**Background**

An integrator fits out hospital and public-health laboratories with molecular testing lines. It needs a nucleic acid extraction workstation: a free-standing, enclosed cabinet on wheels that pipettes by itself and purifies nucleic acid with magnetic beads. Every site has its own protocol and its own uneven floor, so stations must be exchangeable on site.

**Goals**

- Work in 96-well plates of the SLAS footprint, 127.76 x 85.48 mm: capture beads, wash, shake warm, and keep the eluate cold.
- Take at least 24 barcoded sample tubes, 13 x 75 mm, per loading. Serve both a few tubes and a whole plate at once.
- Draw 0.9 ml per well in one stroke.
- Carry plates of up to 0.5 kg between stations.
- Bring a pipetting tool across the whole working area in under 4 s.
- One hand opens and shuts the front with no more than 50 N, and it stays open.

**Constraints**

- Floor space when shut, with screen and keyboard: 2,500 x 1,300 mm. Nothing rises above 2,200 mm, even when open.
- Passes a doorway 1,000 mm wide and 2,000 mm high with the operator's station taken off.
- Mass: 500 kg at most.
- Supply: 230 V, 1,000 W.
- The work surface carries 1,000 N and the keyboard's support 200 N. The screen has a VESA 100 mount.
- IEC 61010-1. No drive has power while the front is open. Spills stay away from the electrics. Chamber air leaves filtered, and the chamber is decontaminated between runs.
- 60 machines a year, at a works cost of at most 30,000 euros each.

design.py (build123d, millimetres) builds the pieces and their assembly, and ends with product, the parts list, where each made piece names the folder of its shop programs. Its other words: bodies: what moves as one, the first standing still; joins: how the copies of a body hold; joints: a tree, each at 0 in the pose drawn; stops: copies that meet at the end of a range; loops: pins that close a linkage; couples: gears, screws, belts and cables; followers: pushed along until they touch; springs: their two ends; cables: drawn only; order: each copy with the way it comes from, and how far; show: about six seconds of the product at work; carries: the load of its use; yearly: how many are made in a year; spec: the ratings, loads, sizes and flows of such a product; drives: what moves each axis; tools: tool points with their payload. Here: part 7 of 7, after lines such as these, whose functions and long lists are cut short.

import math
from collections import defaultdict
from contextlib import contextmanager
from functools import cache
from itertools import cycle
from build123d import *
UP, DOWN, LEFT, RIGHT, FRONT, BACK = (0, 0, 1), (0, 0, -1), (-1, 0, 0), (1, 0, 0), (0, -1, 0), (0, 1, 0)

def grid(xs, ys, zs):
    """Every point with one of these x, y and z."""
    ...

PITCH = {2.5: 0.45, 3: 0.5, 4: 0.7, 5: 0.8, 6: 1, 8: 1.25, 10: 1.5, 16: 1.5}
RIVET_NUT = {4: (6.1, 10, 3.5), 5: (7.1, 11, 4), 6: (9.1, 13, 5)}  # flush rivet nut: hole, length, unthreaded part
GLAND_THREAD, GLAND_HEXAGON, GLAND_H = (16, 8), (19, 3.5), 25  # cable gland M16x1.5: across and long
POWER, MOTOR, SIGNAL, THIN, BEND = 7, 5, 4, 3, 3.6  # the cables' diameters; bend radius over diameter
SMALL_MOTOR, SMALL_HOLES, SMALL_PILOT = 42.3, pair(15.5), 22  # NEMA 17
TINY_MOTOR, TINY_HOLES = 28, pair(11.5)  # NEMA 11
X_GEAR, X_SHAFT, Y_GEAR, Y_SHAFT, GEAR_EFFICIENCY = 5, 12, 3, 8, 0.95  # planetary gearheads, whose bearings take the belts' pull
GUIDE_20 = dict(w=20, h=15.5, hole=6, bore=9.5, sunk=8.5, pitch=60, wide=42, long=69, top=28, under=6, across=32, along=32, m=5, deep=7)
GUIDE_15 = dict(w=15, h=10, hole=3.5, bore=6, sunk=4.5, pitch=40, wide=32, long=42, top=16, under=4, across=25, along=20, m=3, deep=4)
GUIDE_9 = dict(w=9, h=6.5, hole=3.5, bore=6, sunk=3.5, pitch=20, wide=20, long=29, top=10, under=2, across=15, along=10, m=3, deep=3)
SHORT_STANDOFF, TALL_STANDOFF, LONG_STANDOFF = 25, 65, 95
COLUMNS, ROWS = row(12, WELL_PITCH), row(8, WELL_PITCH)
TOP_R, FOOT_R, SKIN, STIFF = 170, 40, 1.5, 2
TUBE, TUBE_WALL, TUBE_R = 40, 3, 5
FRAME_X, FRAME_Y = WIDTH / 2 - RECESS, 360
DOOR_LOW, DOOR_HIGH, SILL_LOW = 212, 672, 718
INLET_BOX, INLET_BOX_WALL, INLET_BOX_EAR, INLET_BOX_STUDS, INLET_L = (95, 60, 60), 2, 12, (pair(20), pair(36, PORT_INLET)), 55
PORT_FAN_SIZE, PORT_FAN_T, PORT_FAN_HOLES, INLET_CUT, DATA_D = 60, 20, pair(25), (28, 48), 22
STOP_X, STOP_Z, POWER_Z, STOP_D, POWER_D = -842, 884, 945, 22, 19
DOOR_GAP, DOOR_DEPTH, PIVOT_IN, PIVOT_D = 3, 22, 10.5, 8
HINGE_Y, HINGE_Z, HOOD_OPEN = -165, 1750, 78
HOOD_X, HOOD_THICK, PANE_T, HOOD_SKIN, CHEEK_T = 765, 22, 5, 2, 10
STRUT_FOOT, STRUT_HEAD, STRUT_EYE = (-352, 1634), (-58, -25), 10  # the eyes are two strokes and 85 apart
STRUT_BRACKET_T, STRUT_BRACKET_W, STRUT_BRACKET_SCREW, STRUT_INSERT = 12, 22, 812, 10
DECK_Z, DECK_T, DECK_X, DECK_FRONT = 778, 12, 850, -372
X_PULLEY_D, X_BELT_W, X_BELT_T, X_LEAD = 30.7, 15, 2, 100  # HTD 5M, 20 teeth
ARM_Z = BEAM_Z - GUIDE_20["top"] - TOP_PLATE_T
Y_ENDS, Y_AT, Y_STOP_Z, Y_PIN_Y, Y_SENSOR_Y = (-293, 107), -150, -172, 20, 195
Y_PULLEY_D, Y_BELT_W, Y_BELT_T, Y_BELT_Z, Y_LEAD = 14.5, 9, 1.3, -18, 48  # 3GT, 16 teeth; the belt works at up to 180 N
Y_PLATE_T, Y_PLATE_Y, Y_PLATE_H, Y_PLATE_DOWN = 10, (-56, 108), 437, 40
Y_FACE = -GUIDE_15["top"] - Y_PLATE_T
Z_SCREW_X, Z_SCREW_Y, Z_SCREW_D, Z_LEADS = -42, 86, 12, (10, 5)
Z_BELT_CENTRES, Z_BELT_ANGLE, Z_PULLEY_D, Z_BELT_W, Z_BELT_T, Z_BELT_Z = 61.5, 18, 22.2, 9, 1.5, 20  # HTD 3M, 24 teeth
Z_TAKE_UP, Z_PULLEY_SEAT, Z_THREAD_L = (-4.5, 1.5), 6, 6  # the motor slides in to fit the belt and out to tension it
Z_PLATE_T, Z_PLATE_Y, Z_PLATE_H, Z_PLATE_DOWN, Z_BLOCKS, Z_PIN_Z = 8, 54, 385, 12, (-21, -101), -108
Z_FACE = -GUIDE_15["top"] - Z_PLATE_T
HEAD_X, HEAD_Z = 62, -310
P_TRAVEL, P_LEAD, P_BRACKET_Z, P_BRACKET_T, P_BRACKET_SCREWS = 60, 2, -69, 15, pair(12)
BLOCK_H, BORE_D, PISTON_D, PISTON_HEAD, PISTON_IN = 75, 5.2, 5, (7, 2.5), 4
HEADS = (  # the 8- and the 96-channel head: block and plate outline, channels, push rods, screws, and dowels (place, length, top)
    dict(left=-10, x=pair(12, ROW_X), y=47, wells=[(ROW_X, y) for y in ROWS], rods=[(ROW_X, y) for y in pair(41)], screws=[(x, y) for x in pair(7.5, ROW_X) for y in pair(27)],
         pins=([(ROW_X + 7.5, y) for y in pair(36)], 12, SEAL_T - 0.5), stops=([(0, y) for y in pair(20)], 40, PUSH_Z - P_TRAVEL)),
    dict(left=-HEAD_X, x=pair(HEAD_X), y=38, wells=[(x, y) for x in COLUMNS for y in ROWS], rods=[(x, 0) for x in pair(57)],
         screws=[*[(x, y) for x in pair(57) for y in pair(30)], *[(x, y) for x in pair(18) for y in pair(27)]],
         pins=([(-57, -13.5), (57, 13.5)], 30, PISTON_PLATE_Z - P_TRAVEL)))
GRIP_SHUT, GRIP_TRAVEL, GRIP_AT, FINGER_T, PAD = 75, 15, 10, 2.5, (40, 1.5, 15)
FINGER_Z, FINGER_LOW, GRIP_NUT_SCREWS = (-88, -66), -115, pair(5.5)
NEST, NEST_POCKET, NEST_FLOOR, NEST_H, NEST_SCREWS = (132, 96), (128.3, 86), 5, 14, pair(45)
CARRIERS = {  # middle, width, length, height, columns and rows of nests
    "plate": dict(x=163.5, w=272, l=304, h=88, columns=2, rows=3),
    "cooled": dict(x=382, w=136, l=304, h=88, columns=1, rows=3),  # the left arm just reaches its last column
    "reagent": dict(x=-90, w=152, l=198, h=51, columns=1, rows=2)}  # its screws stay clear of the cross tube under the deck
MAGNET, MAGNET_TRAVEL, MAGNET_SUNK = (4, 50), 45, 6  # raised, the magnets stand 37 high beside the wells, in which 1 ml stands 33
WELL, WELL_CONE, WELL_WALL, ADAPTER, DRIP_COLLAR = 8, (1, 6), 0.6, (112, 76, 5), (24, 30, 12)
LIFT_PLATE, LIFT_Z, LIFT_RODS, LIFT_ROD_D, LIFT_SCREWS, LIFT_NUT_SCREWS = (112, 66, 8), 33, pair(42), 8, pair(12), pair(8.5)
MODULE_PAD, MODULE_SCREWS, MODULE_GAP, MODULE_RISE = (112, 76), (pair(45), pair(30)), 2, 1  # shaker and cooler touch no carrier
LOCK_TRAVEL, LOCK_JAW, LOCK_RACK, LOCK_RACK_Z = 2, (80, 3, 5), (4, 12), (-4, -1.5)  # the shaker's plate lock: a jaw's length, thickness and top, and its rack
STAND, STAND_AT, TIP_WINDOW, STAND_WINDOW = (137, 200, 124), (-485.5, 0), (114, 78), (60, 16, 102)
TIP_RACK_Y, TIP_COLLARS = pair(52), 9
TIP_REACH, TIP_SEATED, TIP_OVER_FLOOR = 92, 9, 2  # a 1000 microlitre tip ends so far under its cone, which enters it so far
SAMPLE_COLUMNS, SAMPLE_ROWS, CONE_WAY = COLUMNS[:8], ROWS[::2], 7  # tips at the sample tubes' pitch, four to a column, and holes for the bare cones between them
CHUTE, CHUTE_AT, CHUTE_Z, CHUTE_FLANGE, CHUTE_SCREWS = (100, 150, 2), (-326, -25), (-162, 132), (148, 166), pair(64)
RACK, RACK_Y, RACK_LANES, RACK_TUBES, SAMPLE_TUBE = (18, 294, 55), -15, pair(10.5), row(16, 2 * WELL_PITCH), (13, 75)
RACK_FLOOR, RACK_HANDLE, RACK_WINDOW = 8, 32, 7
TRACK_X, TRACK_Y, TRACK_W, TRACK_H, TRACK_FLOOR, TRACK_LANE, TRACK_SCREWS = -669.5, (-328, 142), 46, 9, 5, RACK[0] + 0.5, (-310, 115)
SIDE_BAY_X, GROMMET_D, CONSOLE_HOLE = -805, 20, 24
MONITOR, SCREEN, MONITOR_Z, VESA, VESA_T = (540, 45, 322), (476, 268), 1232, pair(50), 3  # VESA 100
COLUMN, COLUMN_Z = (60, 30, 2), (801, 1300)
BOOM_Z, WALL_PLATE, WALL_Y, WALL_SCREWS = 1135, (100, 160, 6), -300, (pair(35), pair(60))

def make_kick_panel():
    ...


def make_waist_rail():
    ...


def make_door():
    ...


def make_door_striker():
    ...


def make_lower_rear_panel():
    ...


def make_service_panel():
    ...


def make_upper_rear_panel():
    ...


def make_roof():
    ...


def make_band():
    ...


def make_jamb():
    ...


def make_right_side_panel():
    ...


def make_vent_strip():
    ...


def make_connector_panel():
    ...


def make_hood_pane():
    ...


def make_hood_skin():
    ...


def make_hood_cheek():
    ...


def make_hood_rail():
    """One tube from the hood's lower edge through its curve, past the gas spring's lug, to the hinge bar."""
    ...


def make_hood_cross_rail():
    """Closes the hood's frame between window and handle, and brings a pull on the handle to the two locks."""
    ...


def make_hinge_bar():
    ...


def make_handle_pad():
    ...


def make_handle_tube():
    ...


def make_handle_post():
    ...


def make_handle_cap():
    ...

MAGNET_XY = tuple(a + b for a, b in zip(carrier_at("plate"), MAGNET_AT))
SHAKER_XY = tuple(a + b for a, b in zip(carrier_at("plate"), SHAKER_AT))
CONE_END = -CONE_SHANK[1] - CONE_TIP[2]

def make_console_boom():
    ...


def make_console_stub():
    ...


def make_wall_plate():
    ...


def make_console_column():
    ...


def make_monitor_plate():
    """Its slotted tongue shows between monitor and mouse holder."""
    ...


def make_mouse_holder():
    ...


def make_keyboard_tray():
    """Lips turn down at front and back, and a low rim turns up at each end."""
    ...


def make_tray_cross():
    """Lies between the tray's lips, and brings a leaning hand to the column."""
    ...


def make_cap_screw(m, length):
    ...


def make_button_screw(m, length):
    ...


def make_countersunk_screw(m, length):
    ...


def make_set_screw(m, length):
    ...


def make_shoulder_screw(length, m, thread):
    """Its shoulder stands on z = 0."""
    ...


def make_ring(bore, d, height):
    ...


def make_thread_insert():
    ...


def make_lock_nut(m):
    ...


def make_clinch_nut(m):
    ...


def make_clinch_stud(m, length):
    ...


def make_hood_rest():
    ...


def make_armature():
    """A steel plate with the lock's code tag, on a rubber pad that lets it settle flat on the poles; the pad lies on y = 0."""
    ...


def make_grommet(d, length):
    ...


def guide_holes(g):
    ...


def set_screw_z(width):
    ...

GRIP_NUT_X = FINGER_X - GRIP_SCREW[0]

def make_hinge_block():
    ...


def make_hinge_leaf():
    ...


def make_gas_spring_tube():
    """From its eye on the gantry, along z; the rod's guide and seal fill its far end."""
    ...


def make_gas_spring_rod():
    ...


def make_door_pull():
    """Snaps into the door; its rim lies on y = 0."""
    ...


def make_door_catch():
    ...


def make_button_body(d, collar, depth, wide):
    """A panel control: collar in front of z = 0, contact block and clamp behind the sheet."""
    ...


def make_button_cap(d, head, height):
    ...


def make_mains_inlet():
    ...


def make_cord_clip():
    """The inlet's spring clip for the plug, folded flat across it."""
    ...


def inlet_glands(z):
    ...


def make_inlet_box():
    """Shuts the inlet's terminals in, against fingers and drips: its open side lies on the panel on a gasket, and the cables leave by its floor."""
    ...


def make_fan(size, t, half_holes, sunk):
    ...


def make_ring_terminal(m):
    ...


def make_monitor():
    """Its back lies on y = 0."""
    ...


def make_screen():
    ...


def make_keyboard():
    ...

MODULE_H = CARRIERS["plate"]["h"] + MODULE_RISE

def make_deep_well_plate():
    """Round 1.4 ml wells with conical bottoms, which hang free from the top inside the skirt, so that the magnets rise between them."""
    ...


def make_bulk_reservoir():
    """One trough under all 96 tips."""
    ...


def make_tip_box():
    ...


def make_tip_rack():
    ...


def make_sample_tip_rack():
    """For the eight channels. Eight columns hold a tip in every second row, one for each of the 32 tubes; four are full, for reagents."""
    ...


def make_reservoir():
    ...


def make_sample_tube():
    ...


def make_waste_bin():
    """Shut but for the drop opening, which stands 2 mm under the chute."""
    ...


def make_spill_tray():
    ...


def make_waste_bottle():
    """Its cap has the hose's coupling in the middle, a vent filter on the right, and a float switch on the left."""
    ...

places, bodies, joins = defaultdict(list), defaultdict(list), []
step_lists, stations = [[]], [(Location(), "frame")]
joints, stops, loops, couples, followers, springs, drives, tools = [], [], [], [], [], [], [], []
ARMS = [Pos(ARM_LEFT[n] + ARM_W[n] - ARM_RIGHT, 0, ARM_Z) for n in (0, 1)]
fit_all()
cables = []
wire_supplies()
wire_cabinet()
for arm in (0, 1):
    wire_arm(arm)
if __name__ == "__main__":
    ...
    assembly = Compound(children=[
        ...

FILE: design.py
        *[at * make_band() for at in places["Band"]],  # Band
        *[at * make_jamb() for at in places["Jamb"]],  # Jamb
        *[at * make_vent_strip() for at in places["Vent strip"]],  # Vent strip
        *[at * make_clinch_nut(6) for at in places["Clinch nut M6"]],  # Clinch nut M6
        *[at * make_right_side_panel() for at in places["Right side panel"]],  # Right side panel
        *[at * make_button_body(STOP_D, 46, 46, 21) for at in places["Stop button body"]],  # Stop button body
        *[at * make_button_cap(STOP_D, 24, 16) for at in places["Stop button"]],  # Stop button
        *[at * make_button_body(POWER_D, 24, 36, 18) for at in places["Power button body"]],  # Power button body
        *[at * make_button_cap(POWER_D, 12.8, 3.5) for at in places["Power button"]],  # Power button
        *[at * make_connector_panel() for at in places["Connector panel"]],  # Connector panel
        *[at * make_clinch_stud(3, 30) for at in places["Clinch stud M3x30"]],  # Clinch stud M3x30
        *[at * make_clinch_stud(4, 10) for at in places["Clinch stud M4x10"]],  # Clinch stud M4x10
        *[at * make_ring_terminal(4) for at in places["Earth lug M4"]],  # Earth lug M4
        *[at * make_lock_nut(4) for at in places["Lock nut M4"]],  # Lock nut M4
        *[at * make_fan(PORT_FAN_SIZE, PORT_FAN_T, PORT_FAN_HOLES[1], 0) for at in places["Base fan"]],  # Base fan
        *[at * make_mains_inlet() for at in places["Mains inlet"]],  # Mains inlet
        *[at * make_cord_clip() for at in places["Cord clip"]],  # Cord clip
        *[at * make_inlet_box() for at in places["Inlet box"]],  # Inlet box
        *[at * make_button_body(DATA_D, 26, 32, 21) for at in places["Data socket"]],  # Data socket
        *[at * make_lower_rear_panel() for at in places["Lower rear panel"]],  # Lower rear panel
        *[at * make_upper_rear_panel() for at in places["Upper rear panel"]],  # Upper rear panel
        *[at * make_roof() for at in places["Roof"]],  # Roof
        *[at * make_kick_panel() for at in places["Kick panel"]],  # Kick panel
        *[at * make_ring_terminal(4) for at in places["Stay eye"]],  # Stay eye
        *[at * make_waist_rail() for at in places["Waist rail"]],  # Waist rail
        *[at * make_door_catch() for at in places["Door catch"]],  # Door catch
        *[at * make_deep_well_plate() for at in places["Deep-well plate"]],  # Deep-well plate
        *[at * make_tip_box() for at in places["Tip box"]],  # Tip box
        *[at * make_reservoir() for at in places["Reagent reservoir"]],  # Reagent reservoir
        *[at * make_bulk_reservoir() for at in places["Bulk reservoir"]],  # Bulk reservoir
        *[at * make_tip_rack() for at in places["Tip rack"]],  # Tip rack
        *[at * make_sample_tip_rack() for at in places["Sample tip rack"]],  # Sample tip rack
        *[at * make_sample_tube() for at in places["Sample tube"]],  # Sample tube
        *[at * make_waste_bin() for at in places["Waste bin"]],  # Waste bin
        *[at * make_spill_tray() for at in places["Spill tray"]],  # Spill tray
        *[at * make_waste_bottle() for at in places["Waste bottle"]],  # Waste bottle
        *[at * make_door() for at in places["Door"]],  # Door
        *[at * make_door_pull() for at in places["Door pull"]],  # Door pull
        *[at * make_door_striker() for at in places["Door striker"]],  # Door striker
        *[at * make_ring(PIVOT_D + 0.2, 14, DOOR_GAP) for at in places["Door washer"]],  # Door washer
        *[at * make_shoulder_screw(5, 5, 5) for at in places["Door pivot screw"]],  # Door pivot screw
        *[at * make_service_panel() for at in places["Service panel"]],  # Service panel
        *[at * make_hinge_block() for at in places["Hinge block"]],  # Hinge block
        *[at * make_hinge_leaf() for at in places["Hinge leaf"]],  # Hinge leaf
        *[at * make_hood_skin() for at in places["Hood skin"]],  # Hood skin
        *[at * make_hood_cheek() for at in places["Hood cheek"]],  # Hood cheek
        *[at * make_hinge_bar() for at in places["Hinge bar"]],  # Hinge bar
        *[at * make_hood_rail() for at in places["Hood rail"]],  # Hood rail
        *[at * make_hood_cross_rail() for at in places["Hood cross rail"]],  # Hood cross rail
        *[at * make_handle_pad() for at in places["Handle pad"]],  # Handle pad
        *[at * make_thread_insert() for at in places["Thread insert"]],  # Thread insert
        *[at * make_hood_pane() for at in places["Hood pane"]],  # Hood pane
        *[at * make_hood_rest() for at in places["Hood rest"]],  # Hood rest
        *[at * make_armature() for at in places["Switch magnet"]],  # Switch magnet
        *[at * make_countersunk_screw(4, 16) for at in places["Security screw"]],  # Security screw
        *[at * make_handle_tube() for at in places["Handle tube"]],  # Handle tube
        *[at * make_handle_post() for at in places["Handle post"]],  # Handle post
        *[at * make_handle_cap() for at in places["Handle cap"]],  # Handle cap
        *[at * make_gas_spring_tube() for at in places["Gas spring tube"]],  # Gas spring tube
        *[at * make_gas_spring_rod() for at in places["Gas spring rod"]],  # Gas spring rod
        *[at * make_shoulder_screw(STRUT_EYE, 6, 9) for at in places["Strut screw"]],  # Strut screw
        *[at * make_wall_plate() for at in places["Wall plate"]],  # Wall plate
        *[at * make_console_stub() for at in places["Console stub"]],  # Console stub
        *[at * make_console_boom() for at in places["Console boom"]],  # Console boom
        *[at * make_console_column() for at in places["Console column"]],  # Console column
        *[at * make_monitor_plate() for at in places["Monitor plate"]],  # Monitor plate
        *[at * make_keyboard_tray() for at in places["Keyboard tray"]],  # Keyboard tray
        *[at * make_tray_cross() for at in places["Tray cross"]],  # Tray cross
        *[at * make_grommet(CONSOLE_HOLE, COLUMN[2] + 2) for at in places["Column grommet"]],  # Column grommet
        *[at * make_grommet(CONSOLE_HOLE, FRAME_X + SKIN + WALL_PLATE[2] - DECK_X) for at in places["Console grommet"]],  # Console grommet
        *[at * make_mouse_holder() for at in places["Mouse holder"]],  # Mouse holder
        *[at * make_monitor() for at in places["Monitor"]],  # Monitor
        *[at * make_screen() for at in places["Screen"]],  # Screen
        *[at * make_keyboard() for at in places["Keyboard"]],  # Keyboard
        *[at * make_button_screw(3, 5) for at in places["Button screw M3x5"]],  # Button screw M3x5
        *[at * make_button_screw(3, 6) for at in places["Button screw M3x6"]],  # Button screw M3x6
        *[at * make_button_screw(3, 8) for at in places["Button screw M3x8"]],  # Button screw M3x8
        *[at * make_button_screw(3, 10) for at in places["Button screw M3x10"]],  # Button screw M3x10
        *[at * make_button_screw(3, 12) for at in places["Button screw M3x12"]],  # Button screw M3x12
        *[at * make_button_screw(3, 16) for at in places["Button screw M3x16"]],  # Button screw M3x16
        *[at * make_button_screw(3, 25) for at in places["Button screw M3x25"]],  # Button screw M3x25
        *[at * make_button_screw(4, 6) for at in places["Button screw M4x6"]],  # Button screw M4x6
        *[at * make_button_screw(4, 8) for at in places["Button screw M4x8"]],  # Button screw M4x8
        *[at * make_button_screw(4, 10) for at in places["Button screw M4x10"]],  # Button screw M4x10
        *[at * make_button_screw(4, 12) for at in places["Button screw M4x12"]],  # Button screw M4x12
        *[at * make_button_screw(4, 14) for at in places["Button screw M4x14"]],  # Button screw M4x14
        *[at * make_button_screw(4, 18) for at in places["Button screw M4x18"]],  # Button screw M4x18
        *[at * make_button_screw(5, 8) for at in places["Button screw M5x8"]],  # Button screw M5x8
        *[at * make_button_screw(5, 10) for at in places["Button screw M5x10"]],  # Button screw M5x10
        *[at * make_button_screw(5, 12) for at in places["Button screw M5x12"]],  # Button screw M5x12
        *[at * make_button_screw(5, 20) for at in places["Button screw M5x20"]],  # Button screw M5x20
        *[at * make_button_screw(6, 12) for at in places["Button screw M6x12"]],  # Button screw M6x12
        *[at * make_button_screw(6, 14) for at in places["Button screw M6x14"]],  # Button screw M6x14
        *[at * make_button_screw(6, 16) for at in places["Button screw M6x16"]],  # Button screw M6x16
        *[at * make_button_screw(6, 20) for at in places["Button screw M6x20"]],  # Button screw M6x20
        *[at * make_button_screw(8, 30) for at in places["Button screw M8x30"]],  # Button screw M8x30
        *[at * make_button_screw(8, 40) for at in places["Button screw M8x40"]],  # Button screw M8x40
        *[at * make_cap_screw(2.5, 6) for at in places["Cap screw M2.5x6"]],  # Cap screw M2.5x6
        *[at * make_cap_screw(3, 8) for at in places["Cap screw M3x8"]],  # Cap screw M3x8
        *[at * make_cap_screw(3, 10) for at in places["Cap screw M3x10"]],  # Cap screw M3x10
        *[at * make_cap_screw(3, 12) for at in places["Cap screw M3x12"]],  # Cap screw M3x12
        *[at * make_cap_screw(3, 14) for at in places["Cap screw M3x14"]],  # Cap screw M3x14
        *[at * make_cap_screw(3, 16) for at in places["Cap screw M3x16"]],  # Cap screw M3x16
        *[at * make_cap_screw(3, 35) for at in places["Cap screw M3x35"]],  # Cap screw M3x35
        *[at * make_cap_screw(4, 12) for at in places["Cap screw M4x12"]],  # Cap screw M4x12
        *[at * make_cap_screw(4, 16) for at in places["Cap screw M4x16"]],  # Cap screw M4x16
        *[at * make_cap_screw(4, 20) for at in places["Cap screw M4x20"]],  # Cap screw M4x20
        *[at * make_cap_screw(4, 40) for at in places["Cap screw M4x40"]],  # Cap screw M4x40
        *[at * make_cap_screw(4, 50) for at in places["Cap screw M4x50"]],  # Cap screw M4x50
        *[at * make_cap_screw(5, 12) for at in places["Cap screw M5x12"]],  # Cap screw M5x12
        *[at * make_cap_screw(5, 16) for at in places["Cap screw M5x16"]],  # Cap screw M5x16
        *[at * make_cap_screw(5, 20) for at in places["Cap screw M5x20"]],  # Cap screw M5x20
        *[at * make_cap_screw(5, 25) for at in places["Cap screw M5x25"]],  # Cap screw M5x25
        *[at * make_cap_screw(5, 30) for at in places["Cap screw M5x30"]],  # Cap screw M5x30
        *[at * make_cap_screw(5, 40) for at in places["Cap screw M5x40"]],  # Cap screw M5x40
        *[at * make_cap_screw(5, 50) for at in places["Cap screw M5x50"]],  # Cap screw M5x50
        *[at * make_cap_screw(5, 70) for at in places["Cap screw M5x70"]],  # Cap screw M5x70
        *[at * make_cap_screw(6, 25) for at in places["Cap screw M6x25"]],  # Cap screw M6x25
        *[at * make_cap_screw(6, 35) for at in places["Cap screw M6x35"]],  # Cap screw M6x35
        *[at * make_cap_screw(8, 16) for at in places["Cap screw M8x16"]],  # Cap screw M8x16
        *[at * make_cap_screw(8, 45) for at in places["Cap screw M8x45"]],  # Cap screw M8x45
        *[at * make_cap_screw(8, 50) for at in places["Cap screw M8x50"]],  # Cap screw M8x50
        *[at * make_countersunk_screw(4, 12) for at in places["Countersunk screw M4x12"]],  # Countersunk screw M4x12
        *[at * make_set_screw(3, 4) for at in places["Set screw M3x4"]],  # Set screw M3x4
        *[at * make_set_screw(4, 5) for at in places["Set screw M4x5"]],  # Set screw M4x5
        *[at * make_set_screw(6, 30) for at in places["Set screw M6x30"]],  # Set screw M6x30
    ])

TUBING, SHEET, GALVANISED, STAINLESS, TURNED = "mild steel S235", "steel DC01", "galvanised steel DX51D", "stainless steel 304", "stainless steel 303"
ALUMINIUM, BENT_ALUMINIUM, PROFILE = "aluminium 6061-T6", "aluminium 5052-H32", "aluminium 6063-T6"
HARD_STAINLESS = "hardened stainless steel"  # clinch parts for 304 sheet
WHITE, DARK, BLUE, BLACK, FRAME_GREY, SILVER, ANODISED = "#e8e8e6 paint", "#3f3f41 paint", "#4a4c9c paint", "#1c1c1d paint", "#77797c paint", "#b4b5b6 paint", "anodised aluminium"
SCREW_STANDARDS = {"Cap": "ISO4762", "Button": "ISO7380", "Countersunk": "ISO10642", "Set": "ISO4026"}
GUIDE_X, GUIDE_YZ, GUIDE_GRIP = "linear guide EGH20CA, rail and sealed blocks", "linear guide MGN15C, rail and sealed blocks", "linear guide MGN9C, rail and blocks"
MOTOR_X = "closed-loop stepper gear motor NEMA 23, 1.2 N m, planetary 5:1, 12 mm shaft for 500 N radial, 48 V 100 W, with encoder and CAN driver"
MOTOR_Y = "closed-loop stepper gear motor NEMA 17, 0.25 N m, planetary 3:1, 8 mm shaft for 200 N radial, 48 V 30 W, with encoder and CAN driver"
MOTOR_Z = "closed-loop stepper motor NEMA 23, 1.2 N m, 48 V 60 W, with power-off brake, encoder and CAN driver"
MOTOR_P = "stepper motor NEMA 23, 1.2 N m, 48 V 40 W, with encoder, CAN driver, lead screw Tr8x2 and preloaded flanged nut"
MOTOR_GRIP = "stepper motor NEMA 11, 0.1 N m, 48 V 8 W, with encoder, CAN driver, left- and right-hand lead screw 5x1 and two nuts"
MOTOR_LIFT = "stepper motor NEMA 17, 0.4 N m, 48 V 15 W, with encoder, CAN driver, lead screw Tr8x2 and nut"
BALL_SCREWS = [f"ball screw 12x{lead} with flanged nut and wipers" for lead in Z_LEADS]
GAS_SPRING, HINGE, LIFT_GUIDE = "gas spring 10/22, 950 N, stroke 70, 225 between its eyes, with grease chamber", "concealed hinge 40 wide, 1500 N", "linear guide: ground rod 8 with flanged ball bushing"
FIXED_BEARING, IDLER, CASTER = "angular contact bearing pair 708 DB, 8 x 22 x 14", "idler pulley for a 9 mm belt, with ball bearings", "levelling caster, wheel 75, plate 90 x 90, 250 kg"
INLET = "mains inlet socket IEC C14, 230 V 10 A, with switch, fuse, filter and cord clip"
SHAKER = "heated plate shaker 24 V 100 W, orbit 2, with motor-driven rack and pinion plate lock, CAN controller, thermostat and thermal fuse"
STOP_BUTTON, POWER_BUTTON = "emergency stop button 22 mm, two NC contacts", "push button switch 19 mm"
UV_LAMP, LED_LAMP, MONITOR_UNIT = "UV-C lamp 24 V 28 W with electronic ballast", "LED lamp 24 V 18 W", "monitor 21.5 inch, 24 V 25 W"


def made(material, finish, *names):
    return {name: {"folder": name.lower().replace(" ", "_"), "material": material, "finish": finish} for name in names}


def bought(name, material, finish=None, grams=None, threads=None, **more):
    words = {"bought": name, "material": material, "finish": finish, "grams": grams, "threads": threads, **more}
    return {key: value for key, value in words.items() if value is not None}


def threads(points, way, m, depth, male=False, pitch=None):
    return [{"male": male, "d": m, "pitch": pitch or PITCH[m], "from": list(p), "to": [a + depth * b for a, b in zip(p, way)]} for p in points]


def block_threads(guide):
    return threads(guide_holes(guide), DOWN, guide["m"], guide["deep"])


def pulley_thread(width, bore, m, hub):
    return threads([(bore / 2, 0, set_screw_z(width))], RIGHT, m, (hub - bore) / 2)


def rivet_thread(m):
    _, length, plain = RIVET_NUT[m]
    return threads([(0, 0, -plain)], DOWN, m, length - plain)


def standoff_threads(length):
    return threads(ORIGIN, DOWN, 4, 8, male=True) + threads([(0, 0, length)], DOWN, 4, 7.2)


def module_threads(top, bottom):
    return threads(grid(NEST_SCREWS, 0, top), DOWN, 3, 10) + threads(grid(*MODULE_SCREWS, bottom), UP, 4, 8)


ORIGIN, HOME_SENSOR = [(0, 0, 0)], "optical home sensor 24 V, background suppression, 5 to 50 mm"
pieces = {
    **made(TUBING, FRAME_GREY, "Long tube", "Cross tube", "Upright", "Gusset"),
    **made(GALVANISED, "zinc steel", "Floor", "Electrical plate"),
    **made(SHEET, WHITE, "Kick panel", "Waist rail", "Door", "Lower rear panel", "Service panel", "Door striker", "Band", "Button band", "Rim"),
    **made(STAINLESS, WHITE, "Plate carrier", "Cooled carrier", "Reagent carrier", "Tip stand"),
    **made(SHEET, DARK, "Jamb", "Reveal", "Left side panel", "Right side panel", "Frame lug", "Stud plate", "Upper lug", "Top lug", "Left canopy cheek", "Right canopy cheek"),
    **made(SHEET, DARK, "Header"),
    **made(TUBING, DARK, "Backing plate"),
    **made(SHEET, BLUE, "Sill", "Vent strip"),
    **made(SHEET, BLACK, "Connector panel", "Monitor plate", "Mouse holder", "Keyboard tray"),
    **made(TUBING, BLACK, "Wall plate", "Console stub", "Console boom", "Console column", "Tray cross"),
    **made(SHEET, "zinc steel", "X belt bracket", "Y motor bracket", "Y idler bracket", "Bearing retainer"),
    **made(TUBING, "zinc steel", "Nut bar"),
    **made(STAINLESS, "stainless steel", "Rear liner", "Left side liner", "Right side liner", "Plenum", "Tip chute", "Chute flange", "Handle tube", "Handle post",
           "Front finger", "Rear finger"),
    **made(TURNED, "stainless steel", "Handle cap", "Tip cone", "Push rod", "Idler spacer"),
    **made(STAINLESS, "stainless steel", "Piston", "Ejector spring"),
    **made(BENT_ALUMINIUM, BLACK, "Hood skin", "Hood cheek", "Handle pad"),
    **made(BENT_ALUMINIUM, ANODISED, "Z rib", "Front arm gusset", "Rear arm gusset", "Chain shelf", "Loop tray", "Screw guard"),
    **made(BENT_ALUMINIUM, "aluminium", "Electrical cover", "Bin stand"),
    **made(PROFILE, BLACK, "Hood rail", "Hood cross rail", "Hinge bar"),
    **made("acrylic", "clear", "Hood pane"),
    **made(PROFILE, ANODISED, "Front post", "Rear post", "X beam", "Chain beam", "Plate carrier grip", "Cooled carrier grip", "Reagent carrier grip"),
    **made(ALUMINIUM, ANODISED, "Deck", "Strut bracket", "Motor cap plate", "Idler cap plate", "X idler", "Left top plate", "Right top plate", "Left buffer bar",
           "Right buffer bar", "Spine", "Spine bar", "Y plate", "Z plate", "Upper support", "Lower support", "Nut housing", "Plunger bracket", "Plunger slide", "8 channel block",
           "8 channel seal plate", "8 channel piston plate", "8 channel push plate", "8 channel ejector", "96 channel block", "96 channel seal plate",
           "96 channel piston plate", "96 channel push plate", "96 channel ejector", "Nest", "Magnet nest", "Magnet plate", "Sample track"),
    **made(BENT_ALUMINIUM, SILVER, "Left arm cover", "Right arm cover", "Spine cover", "Left arm cap", "Right arm cap"),
    **made(BENT_ALUMINIUM, WHITE, "Roof", "Upper rear panel", "Left arm face", "Right arm face", "Left arm panel", "Right arm panel"),
    **made("acrylic", "#4a4c9c plastic", "Left arm trim", "Right arm trim"),
    **made("rubber NBR", "black rubber", "Finger pad"),
    **made("PA12", "dark grey plastic", "Gripper bracket", "Waste trough", "Sample rack"),
    **made("FR4", "green", "Node board"),
    "Caster": bought(CASTER, "aluminium", "black paint", grams=1000),
    "Caster wheel": bought(CASTER, "PA6", "black plastic"),
    "DIN rail": bought("DIN rail 35 x 7.5", "steel", "zinc steel"),
    "Breaker": bought("circuit breaker, two poles, 230 V 10 A", "ABS", "light grey plastic", grams=250),
    "Drive supply": bought("power supply 230 V to 48 V 10 A, DIN rail", "aluminium", "aluminium", grams=1500),
    "Logic supply": bought("power supply 230 V to 24 V 10 A, DIN rail", "aluminium", "aluminium", grams=1000),
    "Thermal supply": bought("power supply 230 V to 24 V 10 A, DIN rail", "aluminium", "aluminium", grams=1000),
    "Contactor": bought("safety contactor, two poles, 48 V 20 A, coil 24 V", "ABS", "grey plastic", grams=450),
    "Safety relay": bought("programmable safety relay 24 V with CAN port, two channels, off-delay, contacts 24 V 6 A", "ABS", "yellow plastic", grams=200),
    "Terminal block": bought("terminal block, twenty ways with fuses", "PA6", "grey plastic", grams=250),
    "Computer": bought("fanless industrial computer 24 V 40 W with CAN port", "aluminium", "dark grey paint", grams=2200),
    "Board spacer": bought("nylon spacer 3.2 x 6 x 5", "PA6", "white plastic"),
    "Earth lug M4": bought("earth ring terminal M4", "copper", "tin"),
    "Earth lug M5": bought("earth ring terminal M5", "copper", "tin"),
    "Earth lug M6": bought("earth ring terminal M6", "copper", "tin"),
    "Stay eye": bought("swaged eye M4 for 2 mm wire rope", "stainless steel", "stainless steel"),
    "Cable clip": bought("screw-down cable clip 10, with tie", "PA6", "black plastic"),
    "Cable ring": bought("screw-down cable ring 44 x 56", "PA6", "black plastic"),
    "Earth block": bought("earth terminal block, ten ways, DIN rail", "brass", "#8fb52a plastic", grams=120),
    "Drip collar": bought("nylon spacer 24 x 30 x 12", "PA6", "white plastic"),
    "Small grommet": bought("cable grommet 9", "rubber", "black rubber"),
    "Column grommet": bought("short cable grommet 24", "rubber", "black rubber"),
    "Rail cap": bought(GUIDE_X, "acetal (POM)", "#b4b5b6 plastic"),
    "Thread insert": bought("steel thread insert M6 in M10, 10 long", "steel", "zinc steel", threads=threads(ORIGIN, DOWN, STRUT_INSERT, CHEEK_T, male=True) + threads(ORIGIN, DOWN, 6, CHEEK_T)),
    "Levelling insert": bought("levelling insert M16x1.5", "steel", "zinc steel", threads=threads(ORIGIN, DOWN, 16, DECK_Z - SILL_LOW - TUBE, male=True)),
    "Grommet": bought("cable grommet 20", "rubber", "black rubber"),
    **{f"Gland {d}": bought(f"cable gland M16x1.5, IP68, with O-ring and a seal for {d} mm cable", "PA6", "dark grey plastic", threads=threads(ORIGIN, DOWN, *GLAND_THREAD, male=True))
       for d in (POWER, MOTOR, SIGNAL, THIN)},
    "Console grommet": bought("cable grommet 24", "rubber", "black rubber"),
    "Lift motor": bought(MOTOR_LIFT, "steel", "black paint", grams=400, threads=threads(grid(SMALL_HOLES, SMALL_HOLES, 0), DOWN, 3, 4.5)),
    "Lift screw": bought(MOTOR_LIFT, "steel", "steel"),
    "Lift nut": bought(MOTOR_LIFT, "brass", "brass", threads=threads(grid(LIFT_NUT_SCREWS, 0, 0), DOWN, 3, 3.5)),
    "Ball bushing": bought(LIFT_GUIDE, "steel", "steel"),
    "Guide rod": bought(LIFT_GUIDE, "steel", "chrome"),
    "Bar magnet": bought("round bar magnet NdFeB N52, 4 x 50, magnetised across", "steel", "nickel"),
    "Home sensor": bought(HOME_SENSOR, "ABS", "black plastic", grams=5),
    "Long home sensor": bought("optical home sensor 24 V, background suppression, 5 to 50 mm, long body", "ABS", "black plastic", grams=8),
    "Heated shaker": bought(SHAKER, "aluminium", "aluminium", grams=1600, threads=module_threads(NEST_FLOOR, -MODULE_H)),
    "Lock pinion": bought(SHAKER, "stainless steel", "stainless steel"),
    "Lock jaw": bought(SHAKER, "stainless steel", "stainless steel"),
    "Cooler": bought("Peltier cooler 24 V 60 W with CAN controller, thermostat, insulated cold plate, heat sink and fan", "aluminium", "aluminium", grams=1000, threads=module_threads(MODULE_H, 0)),
    "Thermal adapter": bought("thermal adapter for 96 deep wells with conical bottoms", "aluminium", ANODISED),
    "Barcode reader": bought("barcode reader 24 V 2 W", "ABS", "dark grey plastic", grams=90),
    "Hood switch": bought("coded safety switch with magnetic guard locking, 24 V 7 W, 250 N, two contacts", "ABS", "black plastic", grams=150),
    "X rail": bought(GUIDE_X, "steel", "steel"),
    "X block": bought(GUIDE_X, "steel", "steel", grams=240, threads=block_threads(GUIDE_20)),
    "Y rail": bought(GUIDE_YZ, "steel", "steel"),
    "Z rail": bought(GUIDE_YZ, "steel", "steel"),
    "Plunger rail": bought(GUIDE_YZ, "steel", "steel"),
    "Guide block": bought(GUIDE_YZ, "steel", "steel", grams=59, threads=block_threads(GUIDE_15)),
    "Gripper rail": bought(GUIDE_GRIP, "steel", "steel"),
    "Gripper block": bought(GUIDE_GRIP, "steel", "steel", grams=16, threads=block_threads(GUIDE_9)),
    "Bumper": bought("polyurethane buffer 20 x 25, 80 Shore A, with stud M6", "rubber", "black rubber", threads=threads(ORIGIN, DOWN, 6, 10, male=True)),
    "Stop post": bought("stop post 12 x 12, steel core in a polyurethane sleeve, stud M6", "steel", "black rubber", threads=threads(ORIGIN, DOWN, 6, 9, male=True)),
    **{f"{name} standoff": bought(f"hexagon standoff M4x{length}, male and female", "steel", "zinc steel", threads=standoff_threads(length))
       for name, length in (("Short", SHORT_STANDOFF), ("Tall", TALL_STANDOFF), ("Long", LONG_STANDOFF))},
    "Drag chain": bought("drag chain 18 x 36, R38, pitch 26, 30 links with the fixed end bracket", "PA6", "#2a2a2b plastic"),
    "Chain end": bought("towed end bracket of a drag chain 18 x 36", "PA6", "#2a2a2b plastic"),
    "Beam spacer": bought("spacer 6.6 x 16 x 24", "aluminium", "aluminium"),
    "Shelf spacer": bought("spacer 4.3 x 12 x 38", "aluminium", "aluminium"),
    "X motor": bought(MOTOR_X, "steel", "black paint", grams=1450),
    "X motor rotor": bought(MOTOR_X, "steel", "steel", grams=400),
    "Y motor": bought(MOTOR_Y, "steel", "black paint", grams=520, threads=threads(grid(SMALL_HOLES, SMALL_HOLES, 0), DOWN, 3, 4.5)),
    "Y motor rotor": bought(MOTOR_Y, "steel", "steel", grams=100),
    "Z motor": bought(MOTOR_Z, "steel", "black paint", grams=1150),
    "Z motor rotor": bought(MOTOR_Z, "steel", "steel", grams=300),
    "Plunger motor": bought(MOTOR_P, "steel", "black paint", grams=700),
    "Plunger screw": bought(MOTOR_P, "steel", "steel", grams=260),
    "Plunger nut": bought(MOTOR_P, "phosphor bronze", "brass"),
    "Gripper motor": bought(MOTOR_GRIP, "steel", "black paint", grams=140, threads=threads(grid(TINY_HOLES, TINY_HOLES, 0), DOWN, 2.5, 3.75)),
    "Gripper screw": bought(MOTOR_GRIP, "steel", "steel"),
    "Gripper nut": bought(MOTOR_GRIP, "brass", "brass", threads=threads(grid(GRIP_NUT_X, 0, GRIP_NUT_SCREWS), RIGHT, 3, -2 * GRIP_NUT_X)),
    "X pulley": bought("timing pulley HTD 5M, 20 teeth, bore 12", "aluminium", "aluminium", threads=pulley_thread(X_BELT_W, X_SHAFT, 4, 22)),
    "Y pulley": bought("timing pulley 3GT, 16 teeth, bore 8", "aluminium", "aluminium", threads=pulley_thread(Y_BELT_W, Y_SHAFT, 3, Y_PULLEY_D + 3)),
    "Z pulley": bought("timing pulley HTD 3M, 24 teeth, bore 8", "aluminium", "aluminium", threads=pulley_thread(Z_BELT_W, 8, 4, 22)),
    "Ball screw pulley": bought("timing pulley HTD 3M, 24 teeth, bore 6", "aluminium", "aluminium", threads=pulley_thread(Z_BELT_W, Z_PULLEY_SEAT, 4, 22)),
    "X belt": bought("timing belt HTD 3350-5M-15", "rubber", "black rubber"),
    "Y belt": bought("timing belt 1254-3GT-9", "rubber", "black rubber"),
    "Z belt": bought("timing belt HTD 195-3M-9", "rubber", "black rubber"),
    "X belt clamp": bought("toothed clamp plate 5M-15", "aluminium", "aluminium"),
    "Y belt clamp": bought("toothed clamp plate 3GT-9", "aluminium", "aluminium"),
    "Y idler sleeve": bought(IDLER, "steel", "steel"),
    "Y idler": bought(IDLER, "aluminium", "aluminium"),
    "Fast ball screw": bought(BALL_SCREWS[0], "steel", "steel", threads=threads(ORIGIN, UP, 8, Z_THREAD_L, male=True, pitch=1)),
    "Fast ball nut": bought(BALL_SCREWS[0], "steel", "steel"),
    "Slow ball screw": bought(BALL_SCREWS[1], "steel", "steel", threads=threads(ORIGIN, UP, 8, Z_THREAD_L, male=True, pitch=1)),
    "Slow ball nut": bought(BALL_SCREWS[1], "steel", "steel"),
    "Fixed bearing outer ring": bought(FIXED_BEARING, "steel", "steel"),
    "Fixed bearing inner ring": bought(FIXED_BEARING, "steel", "steel"),
    "Bearing outer ring": {"bought": "BEARING 608"},
    "Bearing inner ring": {"bought": "BEARING 608"},
    "Bearing nut": bought("self-locking bearing nut M8x1", "steel", "blackened steel", threads=threads(ORIGIN, UP, 8, 5, pitch=1)),
    "Lock nut M3": {"bought": "ISO10511 M3"},
    "Lock nut M4": {"bought": "ISO10511 M4"},
    "Lock nut M5": {"bought": "ISO7040 M5"},
    "Lock nut M6": {"bought": "ISO7040 M6"},
    "Lock nut M8": {"bought": "ISO7040 M8"},
    "Washer M5": {"bought": "ISO7089 M5"},
    "Washer M8": {"bought": "ISO7089 M8"},
    "Clinch nut M3": {"bought": "CLINCH M3"},
    "Clinch nut M4": {"bought": "CLINCH M4"},
    "Clinch nut M5": {"bought": "CLINCH M5"},
    "Clinch nut M6": {"bought": "CLINCH M6"},
    "Hard clinch nut M3": bought("CLINCH M3", HARD_STAINLESS, "stainless steel"),
    "Hard clinch nut M4": bought("CLINCH M4", HARD_STAINLESS, "stainless steel"),
    "Clinch stud M3x8": bought("STUD M3x8", HARD_STAINLESS, "stainless steel"),
    "Clinch stud M3x30": {"bought": "STUD M3x30"},
    "Clinch stud M4x10": {"bought": "STUD M4x10"},
    "Clinch stud M6x16": {"bought": "STUD M6x16"},
    "Rivet nut M4": bought("flush rivet nut M4", "steel", "zinc steel", threads=rivet_thread(4)),
    "Rivet nut M5": bought("flush rivet nut M5", "steel", "zinc steel", threads=rivet_thread(5)),
    "Rivet nut M6": bought("flush rivet nut M6", "steel", "zinc steel", threads=rivet_thread(6)),
    "Stop pin": bought("hardened dowel pin ISO 8734, 8 m6 x 22", "steel", "steel"),
    "Long dowel": {"bought": "ISO2338 6x22"},
    "Dowel": {"bought": "ISO2338 6x12"},
    **{name: {"bought": f"ISO2338 {name.split()[1]}"} for name in places if name.startswith("Dowel ")},
    "O-ring": bought("ORING 5x1", "rubber FKM"),
    "HEPA filter": bought("HEPA filter H13, 1114 x 167 x 38, with foam gaskets", "PP", "white plastic", grams=900),
    "Exhaust fan": bought("fan 120 x 25, 24 V 8 W", "PBT-GF30", "black plastic", grams=190),
    "Base fan": bought("fan 60 x 20, 24 V 2 W", "PBT-GF30", "dark grey plastic", grams=60),
    "UV lamp batten": bought(UV_LAMP, "aluminium", "aluminium", grams=450),
    "UV lamp tube": bought(UV_LAMP, "glass", "#b9b4ee plastic", grams=110),

    "LED lamp batten": bought(LED_LAMP, "aluminium", "aluminium", grams=350),
    "LED lamp tube": bought(LED_LAMP, "PC", "white plastic", grams=250),
    "Stop button body": bought(STOP_BUTTON, "PA6", "#e9dfd8 plastic", grams=45),
    "Stop button": bought(STOP_BUTTON, "PA6", "#d0182c plastic"),
    "Power button body": bought(POWER_BUTTON, "stainless steel", "stainless steel", grams=20),
    "Power button": bought(POWER_BUTTON, "PC", "white plastic"),
    "Mains inlet": bought(INLET, "PA6", "#2c2c2c plastic", grams=90),
    "Cord clip": bought(INLET, "stainless steel", "stainless steel"),
    "Inlet box": bought("flanged terminal cover 60 x 60 x 95, IP54, with gasket and two M16 entries", "ABS V0", "light grey plastic",
                        threads=threads(inlet_glands(-INLET_BOX[2] / 2), UP, *GLAND_THREAD)),
    "Data socket": bought("panel socket RJ45, 22 mm", "zinc", "nickel", grams=30),
    "Door catch": bought("magnetic door catch, 40 N", "ABS", "white plastic", grams=15),
    "Door pull": bought("flush pull 143 x 53, snap-in", "ABS", "#e8e8e6 plastic"),
    "Door washer": bought("nylon washer 8.2 x 14 x 3", "PA6", "white plastic"),
    "Door pivot screw": bought("shoulder screw 8 x 5, M5", "stainless steel", "stainless steel", threads=threads(ORIGIN, DOWN, 5, 5, male=True)),
    "Strut screw": bought("shoulder screw 8 x 10, M6 x 9", "steel", "blackened steel", threads=threads(ORIGIN, DOWN, 6, 9, male=True)),
    "Hinge block": bought(HINGE, "steel", "black paint"),
    "Hinge leaf": bought(HINGE, "steel", "black paint"),
    "Hood rest": bought("self-adhesive rubber strip 10 x 3 x 50", "rubber", "black rubber"),
    "Washer M3": bought("washer ISO 7093, 3.2 x 9 x 0.8", "steel", "zinc steel"),
    "Wide washer": bought("washer ISO 7093, 6.4 x 18 x 1.6", "steel", "zinc steel"),
    "Switch magnet": bought("coded armature 36 x 16 for the guard lock, on a rubber pad, for two M4", "steel", "blackened steel"),
    "Security screw": bought("countersunk security screw M4x16, pin in socket, with threadlocker", "steel", "blackened steel", threads=threads([(0, 0, -2.5)], DOWN, 4, 13.5, male=True)),
    "Gas spring tube": bought(GAS_SPRING, "steel", "stainless steel"),
    "Gas spring rod": bought(GAS_SPRING, "steel", "chrome"),
    "Monitor": bought(MONITOR_UNIT, "ABS", "#1e1e1e plastic", grams=3600, threads=threads(grid(VESA, 0, VESA), FRONT, 4, 8)),
    "Screen": bought(MONITOR_UNIT, "glass", "#2490e6 plastic", grams=900),
    "Keyboard": bought("wireless keyboard", "ABS", "#262626 plastic", grams=380),
    "Deep-well plate": bought("deep-well plate, 96 round wells of 1.4 ml", "PP", "white plastic", grams=90, prop=True),
    "Tip box": bought("box of 96 pipette tips, 200 microlitres", "PP", "white plastic", grams=80, prop=True),
    "Tip rack": bought("rack of 96 pipette tips, 1000 microlitres", "PP", "white plastic", grams=100, prop=True),
    "Sample tip rack": bought("rack of 64 pipette tips, 1000 microlitres: eight columns of four at 18 pitch, four of eight", "PP", "white plastic", grams=80, prop=True),
    "Reagent reservoir": bought("reagent reservoir, three troughs", "PS", "clear", grams=70, prop=True),
    "Bulk reservoir": bought("reagent reservoir, one trough of 300 ml", "PP", "white plastic", grams=60, prop=True),
    "Sample tube": bought("sample tube 13 x 75", "PP", "clear", prop=True),
    "Waste bin": bought("sharps bin 35 litres, with lid and drop opening", "PP", "yellow plastic"),
    "Spill tray": bought("spill tray 5 litres", "PP", "grey plastic"),
    "Waste bottle": bought("waste bottle 5 litres; cap with hose coupling, 0.2 micron vent filter and float switch 24 V", "HDPE", "white plastic"),
    **{name: {"bought": f"{SCREW_STANDARDS[name.split()[0]]} {name.split()[2]}"} for name in places if name.split()[0] in SCREW_STANDARDS and name.split()[1] == "screw"},
}

HEADS_AT = [(ARMS[n] * Pos(Y_FACE + Z_FACE - HEAD_X + sum(HEADS[n]["x"]) / 2, Y_AT, 0)).position for n in (0, 1)]


def over(n, x, y):
    """The joint values that bring a head over a place on the deck."""
    return {f"x{n + 1}": x - HEADS_AT[n].X, f"y{n + 1}": y - HEADS_AT[n].Y}


def tips_to(floor):
    """The Z value that brings the ends of the tips just over a floor at this height above the deck."""
    return round(DECK_Z + floor + TIP_OVER_FLOOR + TIP_REACH - CONES_Z, 1)


CONES_Z = ARM_Z - Y_PLATE_DOWN - Z_PLATE_DOWN + HEAD_Z - BLOCK_H + CONE_END
TAKE_TIPS, WELL_FLOOR = DECK_Z + STAND[2] + TIP_COLLARS - TIP_SEATED - CONES_Z, NEST_FLOOR + WELL_CONE[0] + WELL_WALL
FIRST_TUBES = RACK_Y + RACK_TUBES[0] - SAMPLE_ROWS[0]

show = [
    {"move": {"hood": HOOD_OPEN, "plate lock": LOCK_TRAVEL}, "seconds": 0.6},
    {"move": {**over(0, STAND_AT[0] + SAMPLE_COLUMNS[0], TIP_RACK_Y[0]), **over(1, 0, TIP_RACK_Y[1]), "grip": GRIP_TRAVEL - GRIP_AT}, "seconds": 0.5},
    {"move": {"z1": TAKE_TIPS}, "seconds": 0.3},  # four tips, on every second cone
    {"move": {"z1": -40, "p1": -50}, "seconds": 0.3},
    {"move": {**over(0, TRACK_X + RACK_LANES[0], FIRST_TUBES), **over(1, STAND_AT[0], TIP_RACK_Y[1])}, "seconds": 0.4},
    {"move": {"z1": tips_to(TRACK_FLOOR + RACK_FLOOR + 1), "z2": TAKE_TIPS}, "seconds": 0.3},  # into four tubes; 96 tips, with the gripper's fingers astride the rack
    {"move": {"p1": 0, "p2": -50}, "seconds": 0.3},  # draw samples
    {"move": {"z1": -40, "z2": -40}, "seconds": 0.3},
    {"move": {**over(0, *CHUTE_AT), **over(1, *MAGNET_XY), "magnet": MAGNET_TRAVEL}, "seconds": 0.5},
    {"move": {"z2": tips_to(CARRIERS["plate"]["h"] + WELL_FLOOR)}, "seconds": 0.3},
    {"move": {"p2": 0}, "seconds": 0.3},  # draw the liquid off the beads
    {"move": {"z2": 0, "magnet": 0}, "seconds": 0.3},
    {"move": {**over(0, SHAKER_XY[0] + COLUMNS[-1], CHUTE_AT[1]), "x2": 0, "grip": 0}, "seconds": 0.4},  # wet tips pass behind the reagent carrier
    {"move": over(0, SHAKER_XY[0] + COLUMNS[-1], SHAKER_XY[1]), "seconds": 0.2},
    {"move": {"z1": tips_to(MODULE_H + WELL_FLOOR), "p1": -50}, "seconds": 0.3},  # dispense into every second well of the shaker's last column
    {"move": {"z1": 0}, "seconds": 0.3},
    {"move": over(0, SHAKER_XY[0] + COLUMNS[-1], CHUTE_AT[1]), "seconds": 0.2},
    {"move": over(0, *CHUTE_AT), "seconds": 0.2},
    {"move": {"p1": -P_TRAVEL}, "seconds": 0.2},  # drop the tips
    {"move": {"hood": 0, "p1": 0, "plate lock": 0}, "seconds": 0.6}]

product = {
    "name": "Nucleic acid extraction workstation",
    "yearly": 60,
    "pieces": pieces,
    "bodies": dict(bodies),
    "joins": joins,
    "joints": joints,
    "stops": stops,
    "loops": loops,
    "couples": couples,
    "followers": followers,
    "springs": springs,
    "drives": drives,
    "tools": tools,
    "cables": cables,
    "order": step_lists[0],
    "show": show,
    "carries": [{"on": ["Deck-1"], "newtons": 1000}, {"on": ["Keyboard tray-1"], "newtons": 200}],
    "spec": {
        "grams": 380000,
        "volts": 230, "watts": 1000,
        "mates": [["Monitor plate-1", "VESA 100"]]},
}
